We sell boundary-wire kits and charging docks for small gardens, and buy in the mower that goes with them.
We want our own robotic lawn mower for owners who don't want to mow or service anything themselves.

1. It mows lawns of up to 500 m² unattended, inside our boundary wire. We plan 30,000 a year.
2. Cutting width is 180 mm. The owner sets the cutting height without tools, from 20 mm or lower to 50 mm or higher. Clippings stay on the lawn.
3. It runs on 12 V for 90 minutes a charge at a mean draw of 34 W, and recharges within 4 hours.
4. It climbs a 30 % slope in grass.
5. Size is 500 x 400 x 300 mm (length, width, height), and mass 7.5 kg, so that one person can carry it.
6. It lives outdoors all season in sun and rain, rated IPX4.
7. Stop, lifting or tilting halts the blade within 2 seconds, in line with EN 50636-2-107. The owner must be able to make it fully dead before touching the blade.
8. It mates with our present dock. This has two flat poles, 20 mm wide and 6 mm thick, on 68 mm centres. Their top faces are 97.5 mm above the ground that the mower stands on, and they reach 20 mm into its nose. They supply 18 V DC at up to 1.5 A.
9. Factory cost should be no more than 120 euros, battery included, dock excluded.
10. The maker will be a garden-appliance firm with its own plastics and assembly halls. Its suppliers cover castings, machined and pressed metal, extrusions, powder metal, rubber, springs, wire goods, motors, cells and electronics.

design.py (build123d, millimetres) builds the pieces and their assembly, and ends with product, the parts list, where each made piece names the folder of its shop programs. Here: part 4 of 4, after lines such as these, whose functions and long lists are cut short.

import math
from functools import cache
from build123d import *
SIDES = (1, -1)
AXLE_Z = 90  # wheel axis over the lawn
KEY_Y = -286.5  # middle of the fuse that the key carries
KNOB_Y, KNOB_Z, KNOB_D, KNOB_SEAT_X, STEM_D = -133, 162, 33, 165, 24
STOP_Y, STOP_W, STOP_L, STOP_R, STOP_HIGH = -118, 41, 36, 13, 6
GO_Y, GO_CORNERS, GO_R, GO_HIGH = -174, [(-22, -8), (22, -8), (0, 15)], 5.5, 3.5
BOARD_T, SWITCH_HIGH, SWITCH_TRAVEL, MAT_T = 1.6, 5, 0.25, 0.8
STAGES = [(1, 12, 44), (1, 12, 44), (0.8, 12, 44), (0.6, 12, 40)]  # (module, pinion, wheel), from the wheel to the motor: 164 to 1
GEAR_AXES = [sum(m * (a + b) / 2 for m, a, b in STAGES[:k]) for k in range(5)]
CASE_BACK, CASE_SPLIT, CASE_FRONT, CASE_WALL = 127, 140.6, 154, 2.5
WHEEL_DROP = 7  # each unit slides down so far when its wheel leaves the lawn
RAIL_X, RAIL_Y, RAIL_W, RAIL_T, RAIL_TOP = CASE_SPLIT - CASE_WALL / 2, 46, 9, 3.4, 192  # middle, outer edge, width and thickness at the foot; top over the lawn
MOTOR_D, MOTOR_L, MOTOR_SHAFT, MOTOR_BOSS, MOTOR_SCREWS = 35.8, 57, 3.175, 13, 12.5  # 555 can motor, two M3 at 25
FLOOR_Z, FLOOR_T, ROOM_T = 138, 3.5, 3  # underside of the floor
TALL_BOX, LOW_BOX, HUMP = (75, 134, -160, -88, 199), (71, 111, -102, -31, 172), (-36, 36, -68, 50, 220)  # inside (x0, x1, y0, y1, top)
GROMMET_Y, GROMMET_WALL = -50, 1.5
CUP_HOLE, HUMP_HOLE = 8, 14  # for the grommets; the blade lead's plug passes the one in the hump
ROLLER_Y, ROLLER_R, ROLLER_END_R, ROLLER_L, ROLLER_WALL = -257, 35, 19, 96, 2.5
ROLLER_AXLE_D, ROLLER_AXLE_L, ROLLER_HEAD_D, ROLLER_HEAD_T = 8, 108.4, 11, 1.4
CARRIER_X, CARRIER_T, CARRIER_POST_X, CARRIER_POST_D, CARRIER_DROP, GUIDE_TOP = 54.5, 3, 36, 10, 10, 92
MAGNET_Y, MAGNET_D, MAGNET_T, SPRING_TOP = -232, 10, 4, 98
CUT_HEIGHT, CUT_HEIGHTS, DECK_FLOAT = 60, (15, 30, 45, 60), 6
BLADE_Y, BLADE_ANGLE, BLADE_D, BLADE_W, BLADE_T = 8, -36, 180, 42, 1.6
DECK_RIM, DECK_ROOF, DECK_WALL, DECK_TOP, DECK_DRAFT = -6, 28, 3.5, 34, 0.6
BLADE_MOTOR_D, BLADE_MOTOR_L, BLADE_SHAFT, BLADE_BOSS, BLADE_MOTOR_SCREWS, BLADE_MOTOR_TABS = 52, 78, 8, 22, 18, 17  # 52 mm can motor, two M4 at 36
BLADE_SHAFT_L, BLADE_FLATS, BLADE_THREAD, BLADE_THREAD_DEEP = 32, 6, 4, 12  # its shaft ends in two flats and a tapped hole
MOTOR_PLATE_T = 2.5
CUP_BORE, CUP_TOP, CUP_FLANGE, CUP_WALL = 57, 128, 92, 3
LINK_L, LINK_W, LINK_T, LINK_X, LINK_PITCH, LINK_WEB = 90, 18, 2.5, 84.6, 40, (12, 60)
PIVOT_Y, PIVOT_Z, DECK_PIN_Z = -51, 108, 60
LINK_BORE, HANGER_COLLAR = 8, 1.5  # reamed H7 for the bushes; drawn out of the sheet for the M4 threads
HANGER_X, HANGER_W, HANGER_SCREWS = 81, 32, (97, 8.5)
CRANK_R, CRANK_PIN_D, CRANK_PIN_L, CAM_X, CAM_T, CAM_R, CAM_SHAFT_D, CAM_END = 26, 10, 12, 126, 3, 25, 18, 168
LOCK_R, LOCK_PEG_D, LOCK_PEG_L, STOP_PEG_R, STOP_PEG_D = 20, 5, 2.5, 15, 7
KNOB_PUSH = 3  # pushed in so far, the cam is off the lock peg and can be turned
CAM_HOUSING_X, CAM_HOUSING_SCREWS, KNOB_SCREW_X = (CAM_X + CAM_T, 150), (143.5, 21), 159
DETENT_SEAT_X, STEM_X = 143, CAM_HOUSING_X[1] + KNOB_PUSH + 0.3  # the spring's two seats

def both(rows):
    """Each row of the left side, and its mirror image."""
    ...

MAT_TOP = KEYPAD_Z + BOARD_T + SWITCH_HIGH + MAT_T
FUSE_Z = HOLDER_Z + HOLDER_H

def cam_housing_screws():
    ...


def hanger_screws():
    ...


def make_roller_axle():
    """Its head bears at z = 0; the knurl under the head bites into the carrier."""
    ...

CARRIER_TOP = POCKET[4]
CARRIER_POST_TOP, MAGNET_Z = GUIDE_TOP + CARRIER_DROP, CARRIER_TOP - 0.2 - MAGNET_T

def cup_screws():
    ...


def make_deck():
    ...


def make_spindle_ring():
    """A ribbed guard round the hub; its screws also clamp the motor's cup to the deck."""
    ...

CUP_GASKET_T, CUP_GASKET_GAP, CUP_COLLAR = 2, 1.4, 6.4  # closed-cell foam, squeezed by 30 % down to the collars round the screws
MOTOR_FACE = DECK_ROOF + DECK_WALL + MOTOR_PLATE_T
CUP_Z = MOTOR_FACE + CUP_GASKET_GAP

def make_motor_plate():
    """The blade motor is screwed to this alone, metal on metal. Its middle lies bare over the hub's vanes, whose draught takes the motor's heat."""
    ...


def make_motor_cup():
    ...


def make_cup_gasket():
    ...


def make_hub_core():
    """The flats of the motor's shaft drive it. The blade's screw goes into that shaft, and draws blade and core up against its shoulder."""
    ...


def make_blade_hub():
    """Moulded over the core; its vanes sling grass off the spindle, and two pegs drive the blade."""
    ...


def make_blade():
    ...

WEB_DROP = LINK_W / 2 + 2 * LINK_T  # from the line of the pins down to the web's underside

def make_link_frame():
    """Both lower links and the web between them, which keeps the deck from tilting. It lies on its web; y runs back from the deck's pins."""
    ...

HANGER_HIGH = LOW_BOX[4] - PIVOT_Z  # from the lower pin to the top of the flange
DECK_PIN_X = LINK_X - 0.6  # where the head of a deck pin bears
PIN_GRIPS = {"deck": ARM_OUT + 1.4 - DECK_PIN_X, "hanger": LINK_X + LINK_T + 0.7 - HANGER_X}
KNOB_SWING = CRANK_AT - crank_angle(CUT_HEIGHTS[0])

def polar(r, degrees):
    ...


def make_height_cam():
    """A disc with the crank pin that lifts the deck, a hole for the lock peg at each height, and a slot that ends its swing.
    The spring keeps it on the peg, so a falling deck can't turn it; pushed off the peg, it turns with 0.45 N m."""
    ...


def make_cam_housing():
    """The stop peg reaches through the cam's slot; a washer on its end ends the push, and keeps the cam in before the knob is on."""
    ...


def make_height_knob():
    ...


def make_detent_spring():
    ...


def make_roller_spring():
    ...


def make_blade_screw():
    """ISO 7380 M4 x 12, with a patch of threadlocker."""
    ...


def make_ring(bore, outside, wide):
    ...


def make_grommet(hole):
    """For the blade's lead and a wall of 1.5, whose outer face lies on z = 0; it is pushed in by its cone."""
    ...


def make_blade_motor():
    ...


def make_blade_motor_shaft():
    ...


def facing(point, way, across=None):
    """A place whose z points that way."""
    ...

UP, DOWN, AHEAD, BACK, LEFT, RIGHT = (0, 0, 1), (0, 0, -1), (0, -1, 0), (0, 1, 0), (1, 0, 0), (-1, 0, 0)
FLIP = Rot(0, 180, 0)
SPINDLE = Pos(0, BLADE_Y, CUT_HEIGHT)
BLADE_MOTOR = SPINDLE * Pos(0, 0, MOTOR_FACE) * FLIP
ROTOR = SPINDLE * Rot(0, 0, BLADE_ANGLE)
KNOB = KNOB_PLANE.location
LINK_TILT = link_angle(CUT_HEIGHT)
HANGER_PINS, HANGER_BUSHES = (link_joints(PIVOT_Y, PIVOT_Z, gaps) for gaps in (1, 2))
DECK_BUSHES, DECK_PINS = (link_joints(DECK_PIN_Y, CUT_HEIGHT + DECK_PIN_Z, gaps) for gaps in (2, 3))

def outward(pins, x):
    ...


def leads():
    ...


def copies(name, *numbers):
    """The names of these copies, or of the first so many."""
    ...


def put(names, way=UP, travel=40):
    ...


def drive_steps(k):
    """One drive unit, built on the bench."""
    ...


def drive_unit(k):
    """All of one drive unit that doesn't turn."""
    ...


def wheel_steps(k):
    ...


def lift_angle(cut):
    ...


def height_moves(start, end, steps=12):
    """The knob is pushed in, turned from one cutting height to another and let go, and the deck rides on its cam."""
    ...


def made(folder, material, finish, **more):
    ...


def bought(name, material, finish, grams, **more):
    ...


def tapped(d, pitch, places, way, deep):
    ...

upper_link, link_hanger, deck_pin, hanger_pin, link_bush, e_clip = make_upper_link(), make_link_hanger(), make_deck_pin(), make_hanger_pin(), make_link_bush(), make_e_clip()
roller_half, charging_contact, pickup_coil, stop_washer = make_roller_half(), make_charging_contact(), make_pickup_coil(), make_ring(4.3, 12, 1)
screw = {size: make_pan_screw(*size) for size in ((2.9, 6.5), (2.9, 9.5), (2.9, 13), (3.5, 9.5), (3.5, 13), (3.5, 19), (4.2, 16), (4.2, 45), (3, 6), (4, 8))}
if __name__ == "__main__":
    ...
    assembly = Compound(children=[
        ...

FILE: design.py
        facing((ROLLER_AXLE_L / 2, ROLLER_Y, ROLLER_R), RIGHT) * make_roller_axle(),  # Roller axle-1
        Pos(0, ROLLER_Y, CARRIER_TOP) * make_roller_spring(),  # Roller spring-1
        Pos(0, MAGNET_Y, MAGNET_Z) * make_ring(0, MAGNET_D, MAGNET_T),  # Lift magnet-1
        *[Pos(side * CARRIER_POST_X, ROLLER_Y, CARRIER_POST_TOP) * stop_washer for side in SIDES],  # Stop washer
        *[Pos(side * CARRIER_POST_X, ROLLER_Y, CARRIER_POST_TOP + 1) * screw[3.5, 9.5] for side in SIDES],  # Carrier screw
        Pos(0, 0, CUT_HEIGHT) * make_deck(),  # Deck-1
        SPINDLE * make_spindle_ring(),  # Spindle ring-1
        SPINDLE * Pos(0, 0, MOTOR_FACE - MOTOR_PLATE_T) * make_motor_plate(),  # Motor plate-1
        SPINDLE * Pos(0, 0, CUP_Z - (CUP_GASKET_GAP + CUP_GASKET_T) / 2) * make_cup_gasket(),  # Cup gasket-1
        SPINDLE * make_motor_cup(),  # Motor cup-1
        *[SPINDLE * facing((x, y, DECK_ROOF - 2.5), DOWN) * screw[3.5, 19] for x, y in cup_screws()],  # Cup screw
        SPINDLE * Pos(0, 0, CUP_TOP - CUP_WALL + GROMMET_WALL) * make_grommet(CUP_HOLE),  # Grommet-1
        Pos(0, GROMMET_Y, HUMP[4] + GROMMET_WALL) * make_grommet(HUMP_HOLE),  # Split grommet-1
        BLADE_MOTOR * make_blade_motor(),  # Blade motor-1
        ROTOR * Pos(0, 0, MOTOR_FACE) * FLIP * make_blade_motor_shaft(),  # Blade motor shaft-1
        *[BLADE_MOTOR * Pos(side * BLADE_MOTOR_SCREWS, 0, MOTOR_PLATE_T) * screw[4, 8] for side in SIDES],  # Blade motor screw
        ROTOR * make_hub_core(),  # Hub core-1
        ROTOR * make_blade_hub(),  # Blade hub-1
        ROTOR * make_blade(),  # Blade-1
        SPINDLE * FLIP * make_blade_screw(),  # Blade screw-1
        Pos(0, *DECK_BUSHES[0]) * Rot(-LINK_TILT, 0, 0) * Pos(0, 0, -WEB_DROP) * make_link_frame(),  # Link frame-1
        *[facing((x, *DECK_BUSHES[1]), LEFT, (0, *polar(1, -LINK_TILT))) * upper_link for x in (LINK_X, -LINK_X - LINK_T)],  # Upper link
        *[facing((side * HANGER_X, PIVOT_Y, PIVOT_Z), (side, 0, 0), UP) * link_hanger for side in SIDES],  # Link hanger
        *[Pos(x, y, LOW_BOX[4] + ROOM_T) * screw[4, 8] for x, y in hanger_screws()],  # Hanger screw
        *[place * link_bush for place in outward(DECK_BUSHES, LINK_X + LINK_T)],  # Deck bush
        *[place * FLIP * link_bush for place in outward(HANGER_BUSHES, LINK_X)],  # Hanger bush
        *[place * deck_pin for place in outward(DECK_PINS, DECK_PIN_X)],  # Deck pin
        *[place * hanger_pin for place in outward(HANGER_PINS, HANGER_X)],  # Hanger pin
        *[place * e_clip for place in outward(DECK_PINS, DECK_PIN_X + PIN_GRIPS["deck"])],  # Deck clip
        *[place * e_clip for place in outward(HANGER_PINS, HANGER_X + PIN_GRIPS["hanger"])],  # Hanger clip
        KNOB * make_cam_housing(),  # Cam housing-1
        KNOB * make_height_cam(),  # Height cam-1
        KNOB * make_height_knob(),  # Height knob-1
        KNOB * Pos(0, 0, DETENT_SEAT_X) * make_detent_spring(),  # Detent spring-1
        KNOB * Pos(0, -STOP_PEG_R, CAM_X - KNOB_PUSH) * FLIP * stop_washer,  # Cam washer-1
        KNOB * Pos(0, -STOP_PEG_R, CAM_X - KNOB_PUSH - 1) * FLIP * screw[3.5, 9.5],  # Cam screw-1
        KNOB * facing((0, 11, KNOB_SCREW_X), BACK) * screw[2.9, 13],  # Knob screw-1
        *[facing((x, y, FLOOR_Z - 3), DOWN) * screw[3.5, 13] for x, y in cam_housing_screws()],  # Housing screw
    ])

    BLACK, GREY, ORANGE = "#1b1b1c plastic", "#595b5e plastic", "#e2531f plastic"
    DRIVE_MOTOR, BLADE_MOTOR_NAME = "brushed DC motor 555, 12 V 12 W 5000 rpm, knurled shaft at both ends", "brushed DC motor 52 x 78, 12 V 35 W 3500 rpm, ball bearings, 8 mm shaft with two flats, tapped M4"  # the knurls are drawn plain
    GO_SWITCH, STOP_SWITCH = "tactile switch 6 x 6 x 5, surface mount, 1.6 N", "tactile switch 6 x 6 x 5, normally closed, sealed, surface mount, 3 N"
    screws = {"TAPPING 2.9x6.5": ["Contact"], "TAPPING 2.9x9.5": ["Keypad", "Lid", "Port"], "TAPPING 2.9x13": ["Gearcase", "Knob"], "TAPPING 3.5x9.5": ["Crown", "Dome", "Carrier", "Cam"],
              "TAPPING 3.5x13": ["Holder", "Guard", "Box", "Housing"], "TAPPING 3.5x19": ["Cup"], "TAPPING 4.2x16": ["Cover", "Skirt", "Drive"], "TAPPING 4.2x45": ["Weight"],
              "ISO7045 M3x6": ["Motor"], "ISO7045 M4x8": ["Blade motor", "Hanger"], "ISO7380 M4x12": ["Blade"]}
    named_sides = list(enumerate(("left", "right"), 1))
    trains = [("third gear", "wheel", "Third gear", "Output gear"), ("second gear", "third gear", "Second gear", "Third gear"), ("first gear", "second gear", "First gear", "Second gear"), ("rotor", "first gear", "Motor pinion", "First gear")]
    product = {
        "name": "Robotic lawn mower, 12 V, 180 mm cut",
        "yearly": 30000,
        "pieces": {
            "Chassis": made("chassis", "ABS", BLACK),
            "Skirt": made("skirt", "ASA", BLACK),

            "Cover rim": made("cover_rim", "ASA", BLACK),
            "Dome": made("dome", "ASA", GREY),
            "Crown": made("crown", "ASA", BLACK),
            "Bezel": made("bezel", "ASA", "#b9babc plastic"),
            "Fascia": made("fascia", "ASA", "#4a4d51 plastic"),
            "Rear trim": made("rear_trim", "ASA", ORANGE),
            "Left trim": made("left_trim", "ASA", ORANGE),
            "Right trim": made("right_trim", "ASA", ORANGE),
            "Stop button": made("stop_button", "ASA", "#b5121f plastic"),
            "Go button": made("go_button", "ASA", "#1690cc plastic"),
            "Lamp windows": made("lamp_windows", "PC", "clear"),
            "Seal mat": made("seal_mat", "silicone", "clear"),
            "Keypad board": made("keypad_board", "FR4", "green plastic"),
            "Safety key": made("key", "ASA", ORANGE),
            "Charging port": made("charging_port", "ASA", BLACK),
            "Charging contact": made("charging_contact", "phosphor bronze", "nickel", flexible=True),  # it presses only on the dock's pole
            "Rear guard": made("rear_guard", "PP", "#2c2d2f plastic"),
            "Board box": made("board_box", "ABS V0", BLACK),
            "Board lid": made("board_lid", "ABS V0", BLACK),
            "Box gasket": made("box_gasket", "foam", "black foam"),
            "Main board": made("main_board", "FR4", "green plastic"),
            "Battery pad": made("battery_pad", "foam", "black foam"),  # closed-cell EPDM, as all the foam here
            "Nose weight": made("nose_weight", "mild steel S235", "zinc steel"),
            "Gearcase": made("gearcase", "PA6-GF30", BLACK),
            "Gearcase lid": made("gearcase_lid", "PA6-GF30", BLACK),
            "Gearcase gasket": made("gearcase_gasket", "rubber NBR", "black rubber"),
            "Encoder board": made("encoder_board", "FR4", "green plastic"),
            "Motor pinion": made("motor_pinion", "brass C360", "brass"),
            "First gear": made("first_gear", "PA6", "#e8e2cf plastic"),
            "Second gear": made("second_gear", "acetal (POM)", "white plastic"),
            "Third gear": made("third_gear", "sintered steel", "steel"),
            "Output gear": made("output_gear", "sintered steel", "steel"),
            "Wheel shaft": made("wheel_shaft", "stainless steel 303", "stainless steel"),
            "Wheel": made("wheel", "PP-GF30", "#232324 plastic"),
            "Tyre": made("tyre", "rubber EPDM", "#232324 rubber"),
            "Wheel accent": made("wheel_accent", "ASA", ORANGE),
            "Wheel cap": made("wheel_cap", "ASA", GREY),
            "Roller carrier": made("roller_carrier", "PA6-GF30", BLACK),
            "Roller half": made("roller_half", "PP", ORANGE),
            "Roller axle": made("roller_axle", "cold-heading steel C10C", "zinc steel"),
            "Roller spring": made("roller_spring", "stainless steel 304", "stainless steel"),
            "Deck": made("deck", "ABS", ORANGE),
            "Spindle ring": made("spindle_ring", "PA6-GF30", BLACK),
            "Cup gasket": made("cup_gasket", "foam", "black foam"),
            "Motor cup": made("motor_cup", "PP-GF30", BLACK),
            "Motor plate": made("motor_plate", "aluminium 5052-H32", "aluminium"),
            "Hub core": made("hub_core", "sintered stainless steel", "stainless steel"),
            "Blade hub": made("blade_hub", "PA6-GF30", BLACK),
            "Blade": made("blade", "stainless steel 420", "stainless steel"),
            "Link frame": made("link_frame", "steel DC01", "zinc steel"),
            "Upper link": made("upper_link", "steel DC01", "zinc steel"),
            "Link hanger": made("link_hanger", "steel DC01", "zinc steel", threads=tapped(4, 0.7, [(HANGER_HIGH, side * HANGER_SCREWS[1], HANGER_SCREWS[0] - HANGER_X) for side in SIDES], RIGHT, LINK_T + HANGER_COLLAR)),
            "Deck pin": made("deck_pin", "cold-heading steel C10C", "zinc steel"),
            "Hanger pin": made("hanger_pin", "cold-heading steel C10C", "zinc steel"),
            "Cam housing": made("cam_housing", "PA6-GF30", BLACK),
            "Height cam": made("height_cam", "acetal (POM)", BLACK),
            "Height knob": made("height_knob", "ASA", ORANGE),
            "Detent spring": made("detent_spring", "stainless steel 304", "stainless steel"),
            "Drive motor": bought(DRIVE_MOTOR, "steel", "zinc steel", 225, threads=tapped(3, 0.5, both([(MOTOR_SCREWS, 0, 0)]), DOWN, 4)),
            "Drive motor shaft": bought(DRIVE_MOTOR, "steel", "steel", 5),
            "Blade motor": bought(BLADE_MOTOR_NAME, "steel", "zinc steel", 620, threads=tapped(4, 0.7, both([(BLADE_MOTOR_SCREWS, 0, 0)]), DOWN, 6)),
            "Blade motor shaft": bought(BLADE_MOTOR_NAME, "steel", "steel", 42, threads=tapped(BLADE_THREAD, 0.7, [(0, 0, BLADE_SHAFT_L)], DOWN, BLADE_THREAD_DEEP)),
            "Ring magnet": bought("plastic-bonded ferrite ring magnet 15 x 3, 8 poles on its face, for a 3.175 shaft", "ferrite", "dark grey plastic", 1.8),
            "Battery": bought("lithium-ion pack 12 V 5.0 Ah, 3S2P of 2.5 Ah 18650 cells, with protection board and thermistor", "lithium-ion", "blue plastic", 320),
            "Fuse": bought("blade fuse ISO 8820-3 type C, 10 A 32 V", "pa6", "red plastic", 1.5),
            "Fuse holder": bought("splash-proof blade fuse holder, 30 A 32 V, with screw foot and potted leads", "pa6", "black plastic", 9),
            "Pick-up coil": bought("unshielded ferrite drum inductor 10 x 16, 100 mH, with screened lead", "ferrite", "black plastic", 4),
            "Tilt switch": bought("ball tilt switch 10 x 10 x 10 for an upright board, closed when level, opens beyond 45 degrees any way", "pa6", "black plastic", 1.2),
            **{f"{use} switch body": bought(name, "pa6", "black plastic", 0.25) for use, name in (("Stop", STOP_SWITCH), ("Go", GO_SWITCH))},
            **{f"{use} switch button": bought(name, "pom", "grey plastic", 0.034) for use, name in (("Stop", STOP_SWITCH), ("Go", GO_SWITCH))},
            "Coil plug": bought("JST PH header and plug, 2 ways, 2 A", "pa6", "white plastic", 0.3),
            "Charge plug": bought("JST XH header and plug, 2 ways, 3 A", "pa6", "white plastic", 0.5),
            "Drive plug": bought("JST XH header and plug, 6 ways, 3 A", "pa6", "white plastic", 1.2),
            "Encoder plug": bought("JST XH header and plug, 6 ways, 3 A", "pa6", "white plastic", 1.2),
            "Keypad plug": bought("JST PH header and plug, 7 ways, 2 A", "pa6", "white plastic", 0.8),
            "Power plug": bought("JST VH header and plug, 2 ways, 10 A", "pa6", "white plastic", 1.5),
            "Battery plug": bought("JST VH header and plug, 3 ways, 10 A", "pa6", "white plastic", 2.2),
            "Blade plug": bought("XT30 header and plug, 2 ways, 15 A", "pa6", "yellow plastic", 2),
            "Shaft seal": bought("rotary shaft seal 12 x 30 x 7, type A, nbr", "rubber", "black rubber", 7),
            "Lead grommet": bought("slide-in EPDM grommet for a U slot of 8, cable 5, wall 2.2", "rubber", "black rubber", 0.5),
            "Thin lead grommet": bought("slide-in EPDM grommet for a U slot of 8, cable 3.5, wall 2.2", "rubber", "black rubber", 0.5),
            "Vent patch": bought("self-adhesive acoustic vent 10 x 0.3, membrane on polyester fleece", "polyester", "white plastic", 0.02),
            "Warning label": bought("self-adhesive outdoor label 60 x 40 x 0.2, printed: keep children away while the mower runs", "polyester", "yellow plastic", 0.7),
            "Grommet": bought("push-in cone grommet, hole 8, cable 5, wall 1.5", "rubber", "black rubber", 0.4),
            "Split grommet": bought("split cone grommet, hole 14, cable 5, wall 1.5", "rubber", "black rubber", 1.1),
            "Gear bush": bought("sintered bronze bush 4 x 6 x 12", "sintered bronze", "bronze", 1.2),
            "Wheel shim": bought("shim ring DIN 988 12 x 18 x 0.5", "steel", "steel", 0.55),
            **{f"{use} washer": bought("large washer ISO 7093 4.3 x 12 x 1", "steel", "zinc steel", 0.8) for use in ("Stop", "Cam")},
            "Drive washer": bought("large washer ISO 7093 5.3 x 15 x 1.2", "steel", "zinc steel", 1.5),
            **{f"{use} circlip": bought("shaft circlip DIN 471 12 x 1, groove 11.5 x 1.1", "spring steel", "blackened spring steel", 0.5, flexible=True) for use in ("Gear", "Bearing", "Wheel")},
            **{f"{use} bush": bought("flanged plain bush 6 x 8 x 4, flange 12, plastic", "filled pa6 with solid lubricant", "dark grey plastic", 0.22) for use in ("Deck", "Hanger")},
            **{f"{use} clip": {"bought": "DIN6799 5"} for use in ("Deck", "Hanger")},
            **{f"Bearing {ring} ring": {"bought": "BEARING 6001"} for ring in ("inner", "outer")},  # sealed and greased for life, 6001-2RS
            **{f"{use} screw": {"bought": size} for size, uses in screws.items() for use in uses},
            "Gear pin": {"bought": "ISO2338 4x24"},
            "Lift magnet": {"bought": "MAGNET 10x4"},
            "Drop magnet": {"bought": "MAGNET 4x2"},
        },
        "bodies": {
            "frame": ["Chassis-1"],
            **{f"{side} drive": drive_unit(k) for k, side in named_sides},
            **{f"{side} wheel": [f"{name}-{k}" for name in ("Wheel", "Tyre", "Wheel cap", "Wheel accent", "Wheel shaft", "Output gear", "Wheel shim", "Gear circlip", "Bearing circlip", "Wheel circlip")] + copies("Bearing inner ring", 2 * k - 1, 2 * k) for k, side in named_sides},
            **{f"{side} {gear.lower()}": [f"{gear}-{k}"] for k, side in named_sides for gear in ("Second gear", "First gear")},
            **{f"{side} third gear": [f"Third gear-{k}", f"Gear bush-{k}"] for k, side in named_sides},
            **{f"{side} rotor": [f"Drive motor shaft-{k}", f"Motor pinion-{k}", f"Ring magnet-{k}"] for k, side in named_sides},
            "carrier": ["Roller carrier-1", "Roller axle-1", "Lift magnet-1", *copies("Stop washer", 2), *copies("Carrier screw", 2)],
            "roller": copies("Roller half", 2),
            "lower links": ["Link frame-1", *copies("Deck bush", 1, 2), *copies("Hanger bush", 1, 2)],
            **{f"{side} upper link": [f"Upper link-{k}", f"Deck bush-{k + 2}", f"Hanger bush-{k + 2}"] for k, side in named_sides},
            "deck": ["Deck-1", "Spindle ring-1", "Cup gasket-1", "Motor cup-1", "Grommet-1", "Motor plate-1", "Blade motor-1", *copies("Cup screw", 4), *copies("Blade motor screw", 2), *copies("Deck pin", 4), *copies("Deck clip", 4)],
            "spindle": ["Blade motor shaft-1", "Hub core-1", "Blade hub-1", "Blade-1", "Blade screw-1"],
            "knob": ["Height knob-1", "Height cam-1", "Knob screw-1"],
            "stop button": ["Stop button-1", "Stop switch button-1"],
            "go button": ["Go button-1", "Go switch button-1"],
            "key": ["Safety key-1", "Fuse-1"],
        },
        "joins": [
            *([name, "Crown-1", "glue"] for name in ("Bezel-1", "Fascia-1", "Rear trim-1", "Warning label-1", "Lamp windows-1")),
            *([f"{side.title()} trim-1", "Cover rim-1", "glue"] for _, side in named_sides),
            *([name, "Keypad board-1", "solder"] for name in ("Stop switch body-1", "Go switch body-1", "Keypad plug-2")),
            *([name, "Main board-1", "solder"] for name in ("Tilt switch-1", "Keypad plug-1", "Charge plug-1", "Battery plug-1", *copies("Coil plug", 2), *copies("Drive plug", 2), "Power plug-1", "Blade plug-1")),
            *([f"{a}-{k}", f"{b}-{k}", how] for k in (1, 2) for a, b, how in (("Motor pinion", "Drive motor shaft", "press"), ("Ring magnet", "Drive motor shaft", "press"), ("Encoder board", "Drive motor", "solder"), ("Encoder plug", "Encoder board", "solder"),
                                                                             ("Gear bush", "Third gear", "press"), ("Shaft seal", "Gearcase lid", "press"), ("Wheel cap", "Wheel", "snap"), ("Gear circlip", "Wheel shaft", "snap"), ("Bearing circlip", "Wheel shaft", "snap"))),
            ["Tyre-1", "Wheel-1", "press"], ["Tyre-2", "Wheel-2", "press"], ["Seal mat-1", "Crown-1", "press"],  # the rubber is stretched on
            *([f"Gear pin-{n + 1}", f"Gearcase-{n // 3 + 1}", "press"] for n in range(6)),
            *([f"Bearing outer ring-{n + 1}", f"Gearcase lid-{n // 2 + 1}", "press"] for n in range(4)),
            *([f"{use} bush-{n}", link, "press"] for use in ("Deck", "Hanger") for n, link in enumerate(("Link frame-1", "Link frame-1", "Upper link-1", "Upper link-2"), 1)),
            *([name, "Chassis-1", "glue"] for name in (*copies("Pick-up coil", 2), *copies("Drop magnet", 2))),
            *([name, "Battery-1", "glue"] for name in copies("Battery pad", 2)),
            ["Box gasket-1", "Board lid-1", "glue"], ["Vent patch-1", "Board box-1", "glue"],
            ["Roller half-1", "Roller half-2", "weld"], ["Lift magnet-1", "Roller carrier-1", "glue"], ["Fuse-1", "Safety key-1", "glue"], ["Blade hub-1", "Hub core-1", "overmould"],
            ["Roller axle-1", "Roller carrier-1", "press"],  # on a knurl that is drawn plain
        ],
        "joints": [
            *({"name": f"{side} wheel drop", "type": "slide", "on": "frame", "moves": f"{side} drive", "at": [SIDES[k - 1] * RAIL_X, 0, RAIL_TOP], "axis": [0, 0, -1], "range": [0, WHEEL_DROP], "lifted": True} for k, side in named_sides),
            *({"name": f"{side} {name}", "type": "hinge", "on": f"{side} drive", "moves": f"{side} {name}", "at": [SIDES[k - 1] * CASE_SPLIT, 0, AXLE_Z + rise], "axis": [1, 0, 0]}
              for k, side in named_sides for name, rise in zip(("wheel", "third gear", "second gear", "first gear", "rotor"), GEAR_AXES)),
            {"name": "deck lift", "type": "hinge", "on": "frame", "moves": "lower links", "at": [0, *HANGER_BUSHES[0]], "axis": [-1, 0, 0], "range": [lift_angle(CUT_HEIGHTS[0]), lift_angle(CUT_HEIGHT + DECK_FLOAT)],
             "after": {"height knob.turn": -KNOB_SWING}, "holds_by": ["Deck-1", "Height cam-1"]},  # the deck lies on the cam's pin, and tall grass lifts it off
            {"name": "deck level", "type": "hinge", "on": "lower links", "moves": "deck", "at": [0, *DECK_BUSHES[0]], "axis": [1, 0, 0]},
            *({"name": f"{side} upper link", "type": "hinge", "on": "frame", "moves": f"{side} upper link", "at": [SIDES[k - 1] * LINK_X, *HANGER_BUSHES[1]], "axis": [-1, 0, 0]} for k, side in named_sides),
            {"name": "blade", "type": "hinge", "on": "deck", "moves": "spindle", "at": [0, BLADE_Y, CUT_HEIGHT], "axis": [0, 0, 1]},
            {"name": "height knob", "type": "turn-slide", "on": "frame", "moves": "knob", "at": [-CAM_X, KNOB_Y, KNOB_Z], "axis": [1, 0, 0], "range": {"slide": [0, KNOB_PUSH], "turn": [-KNOB_SWING, 0]},
             "after": {"height knob.slide": KNOB_PUSH}, "holds_by": ["Cam housing-1", "Height cam-1"]},
            {"name": "roller drop", "type": "slide", "on": "frame", "moves": "carrier", "at": [0, ROLLER_Y, CARRIER_TOP], "axis": [0, 0, -1], "range": [0, CARRIER_DROP], "lifted": True},
            {"name": "roller", "type": "hinge", "on": "carrier", "moves": "roller", "at": [0, ROLLER_Y, ROLLER_R], "axis": [1, 0, 0]},
            *({"name": name, "type": "slide", "on": "frame", "moves": f"{name} button", "at": [0, y, MAT_TOP], "axis": [0, 0, -1], "range": [0, SWITCH_TRAVEL]} for name, y in (("stop", STOP_Y), ("go", GO_Y))),
            {"name": "key", "type": "slide", "on": "frame", "moves": "key", "at": [0, KEY_Y, FUSE_Z], "axis": [0, 0, 1], "range": [0, 45], "loose": True},
        ],
        "loops": [{"between": [f"{side} upper link", "deck"], "at": [SIDES[k - 1] * LINK_X, *DECK_BUSHES[1]], "axis": [1, 0, 0]} for k, side in named_sides],
        "stops": [
            *({"joint": "height knob.turn", "at": end, "between": ["Height cam-1", "Cam housing-1"]} for end in (-KNOB_SWING, 0)),
            *({"joint": "height knob.slide", "at": end, "between": ["Height cam-1", stop]} for end, stop in ((0, "Cam housing-1"), (KNOB_PUSH, "Cam washer-1"))),
            *({"joint": f"{side} wheel drop", "at": end, "between": [f"Gearcase-{k}", stop]} for k, side in named_sides for end, stop in ((0, f"Drive washer-{k}"), (WHEEL_DROP, "Chassis-1"))),
            {"joint": "deck lift", "at": lift_angle(CUT_HEIGHTS[0]), "between": ["Deck-1", "Height cam-1"]},
            {"joint": "deck lift", "at": lift_angle(CUT_HEIGHT + DECK_FLOAT), "between": ["Deck-1", "Chassis-1"]},
            {"joint": "roller drop", "at": 0, "between": ["Roller carrier-1", "Chassis-1"]},
            {"joint": "roller drop", "at": CARRIER_DROP, "between": ["Stop washer-1", "Chassis-1"]},
        ],
        "couples": [{"follows": f"{side} {follower}", "drive": f"{side} {driver}", "ratio": -big / small, "between": [f"{a}-{k}", f"{b}-{k}"]} for k, side in named_sides for (follower, driver, a, b), (_, small, big) in zip(trains, STAGES)],
        "bends": [["Seal mat-1", "Stop button-1"], ["Seal mat-1", "Go button-1"]],
        "springs": [
            {"copy": "Roller spring-1", "from": ["carrier", [0, ROLLER_Y, CARRIER_TOP]], "to": ["frame", [0, ROLLER_Y, SPRING_TOP]]},
            {"copy": "Detent spring-1", "from": ["frame", [-DETENT_SEAT_X, KNOB_Y, KNOB_Z]], "to": ["knob", [-STEM_X, KNOB_Y, KNOB_Z]]},
        ],
        "rolls": {"along": [0, -1, 0], "wheels": [["left wheel", "Tyre-1"], ["right wheel", "Tyre-2"], ["roller", "Roller half-1"]]},
        "drives": [
            *({"joint": f"{side} wheel", "by": [f"Drive motor-{k}", f"Drive motor shaft-{k}"], "rated": 1.5, "peak": 3, "speed": 170} for k, side in named_sides),
            {"joint": "blade", "by": ["Blade motor-1", "Blade motor shaft-1"], "rated": 0.08, "peak": 0.2, "speed": 21000},
        ],
        # Rails. Battery, 12 V, 10 A: battery plug -> key plug -> the fuse in the safety key -> main board. With the key out, all but the charger is dead, in the dock too.
        #   Motors, 12 V, 10 A: from the key through the stop relay, for both wheel bridges and the blade.
        #   3.3 V, 0.05 A: regulator behind a power latch, for the controller, Bluetooth, amplifiers, keypad and Hall switches. Go or the dock turns it on, and the controller off when idle or low.
        #   Charge, 18 V, 1.5 A from the dock: both contacts -> charge plug -> LT3652, 1.8 A up to 12.55 V -> its own fuse -> the battery's side of the key. It needs no controller, wakes a flat pack, and reads its thermistor.
        # Drive motors, 0.9 A rated, 1.7 A peak: one DRV8870 bridge each, with a shunt that limits it to 1.8 A, and the controller holds both torques together to 3 N m; six cores in each drive lead (two for the motor; 3.3 V, ground, the encoder's pulse and the wheel-drop switch).
        # Blade motor, 3 A rated, 7 A peak: the stop relay above it, a MOSFET with shunt and flywheel diode below; one round two-core lead with slack for the deck's travel, whose plug fits no other socket.
        #   Whenever the relay falls, its rest contact brakes the blade through 0.82 ohm in 1.0 s, at 9 A to begin with, with or without power.
        # Stop button: a normally closed contact on the keypad lead (seven cores, with Go and the three lamps). Pressed, or with a core broken, it clears a flip-flop and the relay falls, whatever the controller does.
        #   So do the watchdog, any lift and the tilt switch. The controller sees each of them too, turns the drivers off, and tests the relay by the motors' rail before each start.
        # Lift: three Hall switches that must all see their magnets: one at the main board's lower edge for the roller's carrier, one on each encoder board for that wheel's drop. 0.3 s without one is a lift.
        # Tilt: a ball switch on the main board that opens beyond 45 degrees any way. It too must stay open for 0.3 s.
        # Collision: the controller reads each wheel's shunt, and backs off with the blade stopped when a wheel pushes 8 N more than grass and slope account for, a wheel stalls, or the accelerometer feels a knock. That also gives the tilt.
        # Boundary wire: two pick-up coils, each on its own lead and amplifier.
        "cables": leads(),
        "order": [
            {"put": ["Chassis-1"]},
            put(copies("Drop magnet", 2), UP, 10),
            *(step for k in (1, 2) for step in (*drive_steps(k), put(f"@drive {k}", UP, 130))),
            put(copies("Drive washer", 4), UP, 20), put(copies("Drive screw", 4), UP, 40),
            {"group": "height setting", "steps": [{"put": ["Cam housing-1"]}, put("Height cam-1", LEFT, 55), put("Cam washer-1", LEFT, 20), put("Cam screw-1", LEFT, 20)]},
            {"group": "hub", "steps": [{"put": ["Hub core-1"]}, put("Blade hub-1", DOWN, 25)]},  # the hub is moulded round its core
            {"group": "links", "steps": [{"put": ["Link frame-1"]}, put("Deck bush-1", LEFT, 10), put("Deck bush-2", RIGHT, 10), put("Hanger bush-1", RIGHT, 10), put("Hanger bush-2", LEFT, 10)]},
            *({"group": f"upper link {k}", "steps": [{"put": [f"Upper link-{k}"]}, put(f"Deck bush-{k + 2}", (side, 0, 0), 10), put(f"Hanger bush-{k + 2}", (-side, 0, 0), 10)]} for k, side in enumerate(SIDES, 1)),
            {"group": "blade drive", "steps": [{"put": ["Motor plate-1"]}, put(["Blade motor-1", "Blade motor shaft-1"], UP, 40), put(copies("Blade motor screw", 2), DOWN, 50)]},
            {"group": "deck", "steps": [
                {"put": ["Deck-1"]}, put("@blade drive", UP, 60), put("Cup gasket-1", UP, 100), put("Motor cup-1", UP, 100), put("Grommet-1", UP, 15),
                put("Spindle ring-1", DOWN, 45), put(copies("Cup screw", 4), DOWN, 50), put("@links", UP, 100), put("@upper link 1", UP, 60), put("@upper link 2", UP, 60),
                *(step for k, side in enumerate(SIDES, 1) for step in (put(copies("Deck pin", k, k + 2), (-side, 0, 0), 35), put(copies("Deck clip", k, k + 2), DOWN, 12), put(f"Link hanger-{k}", UP, 90),
                                                                       put(copies("Hanger pin", k, k + 2), (-side, 0, 0), 15), put(copies("Hanger clip", k, k + 2), DOWN, 10)))]},
            put("Rear guard-1", DOWN, 90), put(copies("Guard screw", 3), DOWN, 20),
            put("@deck", DOWN, 200), put(copies("Hanger screw", 4), UP, 40), put("Split grommet-1", UP, 15),  # the blade's lead goes up through the hump plug first, and the grommet closes round it
            put("@height setting", DOWN, 160), put(copies("Housing screw", 2), DOWN, 100),
            {"group": "roller", "steps": [{"put": ["Roller half-1"]}, put("Roller half-2", RIGHT, 20)]},
            {"group": "carrier", "steps": [{"put": ["Roller carrier-1"]}, put("Lift magnet-1", UP, 10), put("@roller", DOWN, 60), put("Roller axle-1", LEFT, 115), put("Roller spring-1", UP, 15)]},
            put("@carrier", DOWN, 80), put(copies("Stop washer", 2), UP, 20), put(copies("Carrier screw", 2), UP, 20),
            {"group": "main board", "steps": [{"put": ["Main board-1"]}, put(["Tilt switch-1", "Keypad plug-1", "Charge plug-1", "Battery plug-1", *copies("Coil plug", 2), *copies("Drive plug", 2), "Power plug-1", "Blade plug-1"], BACK, 20)]},  # only the headers; the leads are plugged in just before the lid goes on
            {"group": "board box", "steps": [{"put": ["Board box-1"]}, put("Vent patch-1", UP, 100)]},
            put("Nose weight-1", UP, 70), put(copies("Weight screw", 2), UP, 50), put(copies("Pick-up coil", 2), UP, 30),
            put("@board box", UP, 110), put(copies("Box screw", 2), UP, 20), put("@main board", UP, 90),
            put("Battery-1", UP, 90), put(copies("Battery pad", 2), UP, 10),
            put("Fuse holder-1", UP, 30), put(copies("Holder screw", 2), UP, 35),
            put("Skirt-1", UP, 180), put(copies("Skirt screw", 4), UP, 40),
            {"group": "port", "steps": [{"put": ["Charging port-1"]}, put(copies("Charging contact", 2), BACK, 35), put(copies("Contact screw", 2), BACK, 15)]},
            put("@port", AHEAD, 60), put(copies("Port screw", 2), UP, 20),
            put([*copies("Lead grommet", 4), *copies("Thin lead grommet", 4)], UP, 15),
            {"group": "board lid", "steps": [{"put": ["Board lid-1"]}, put("Box gasket-1", DOWN, 25)]}, put("@board lid", UP, 40), put(copies("Lid screw", 6), UP, 20),
            put("Detent spring-1", RIGHT, 45), put("Height knob-1", RIGHT, 40), put("Knob screw-1", DOWN, 25),
            {"group": "keypad", "steps": [{"put": ["Keypad board-1"]}, *(put([f"{use} switch body-1", f"{use} switch button-1"], UP, 10) for use in ("Stop", "Go")), put("Keypad plug-2", DOWN, 10), put("Seal mat-1", UP, 15)]},
            {"group": "crown", "steps": [{"put": ["Crown-1"]}, put("Bezel-1", UP, 10), put("Fascia-1", UP, 10), put("Rear trim-1", UP, 10), put("Warning label-1", UP, 10), put("Lamp windows-1", DOWN, 30), put(["Stop button-1", "Go button-1"], DOWN, 50), put("@keypad", DOWN, 30), put(copies("Keypad screw", 4), DOWN, 20)]},
            {"group": "cover", "steps": [{"put": ["Cover rim-1"]}, put(["Left trim-1", "Right trim-1"], DOWN, 30), put("Dome-1", UP, 100), put(copies("Dome screw", 6), DOWN, 20), put("@crown", UP, 60), put(copies("Crown screw", 6), DOWN, 20)]},
            put("@cover", UP, 100), put(copies("Cover screw", 4), DOWN, 30),
            *wheel_steps(1), *wheel_steps(2),
            put("@hub", DOWN, 40), put("Blade-1", DOWN, 20), put("Blade screw-1", DOWN, 20),
            {"group": "key", "steps": [{"put": ["Safety key-1"]}, put("Fuse-1", DOWN, 20)]}, put("@key", UP, 45),
        ],
        "show": [
            *height_moves(CUT_HEIGHT, CUT_HEIGHTS[0]),
            {"move": {"go": SWITCH_TRAVEL}, "seconds": 0.2}, {"move": {"go": 0}, "seconds": 0.2},
            {"move": {"roll": 600, "blade": -3600}, "seconds": 3, "steady": True},
            {"move": {"stop": SWITCH_TRAVEL}, "seconds": 0.2}, {"move": {"stop": 0}, "seconds": 0.2},
            *height_moves(CUT_HEIGHTS[0], CUT_HEIGHT),
        ],
        "spec": {"grams": 7500, "size": [500, 400, 300], "volts": 12, "watts": 34, "ip": 24, "run_hours": 1.5},  # it is rated IPX4
    }
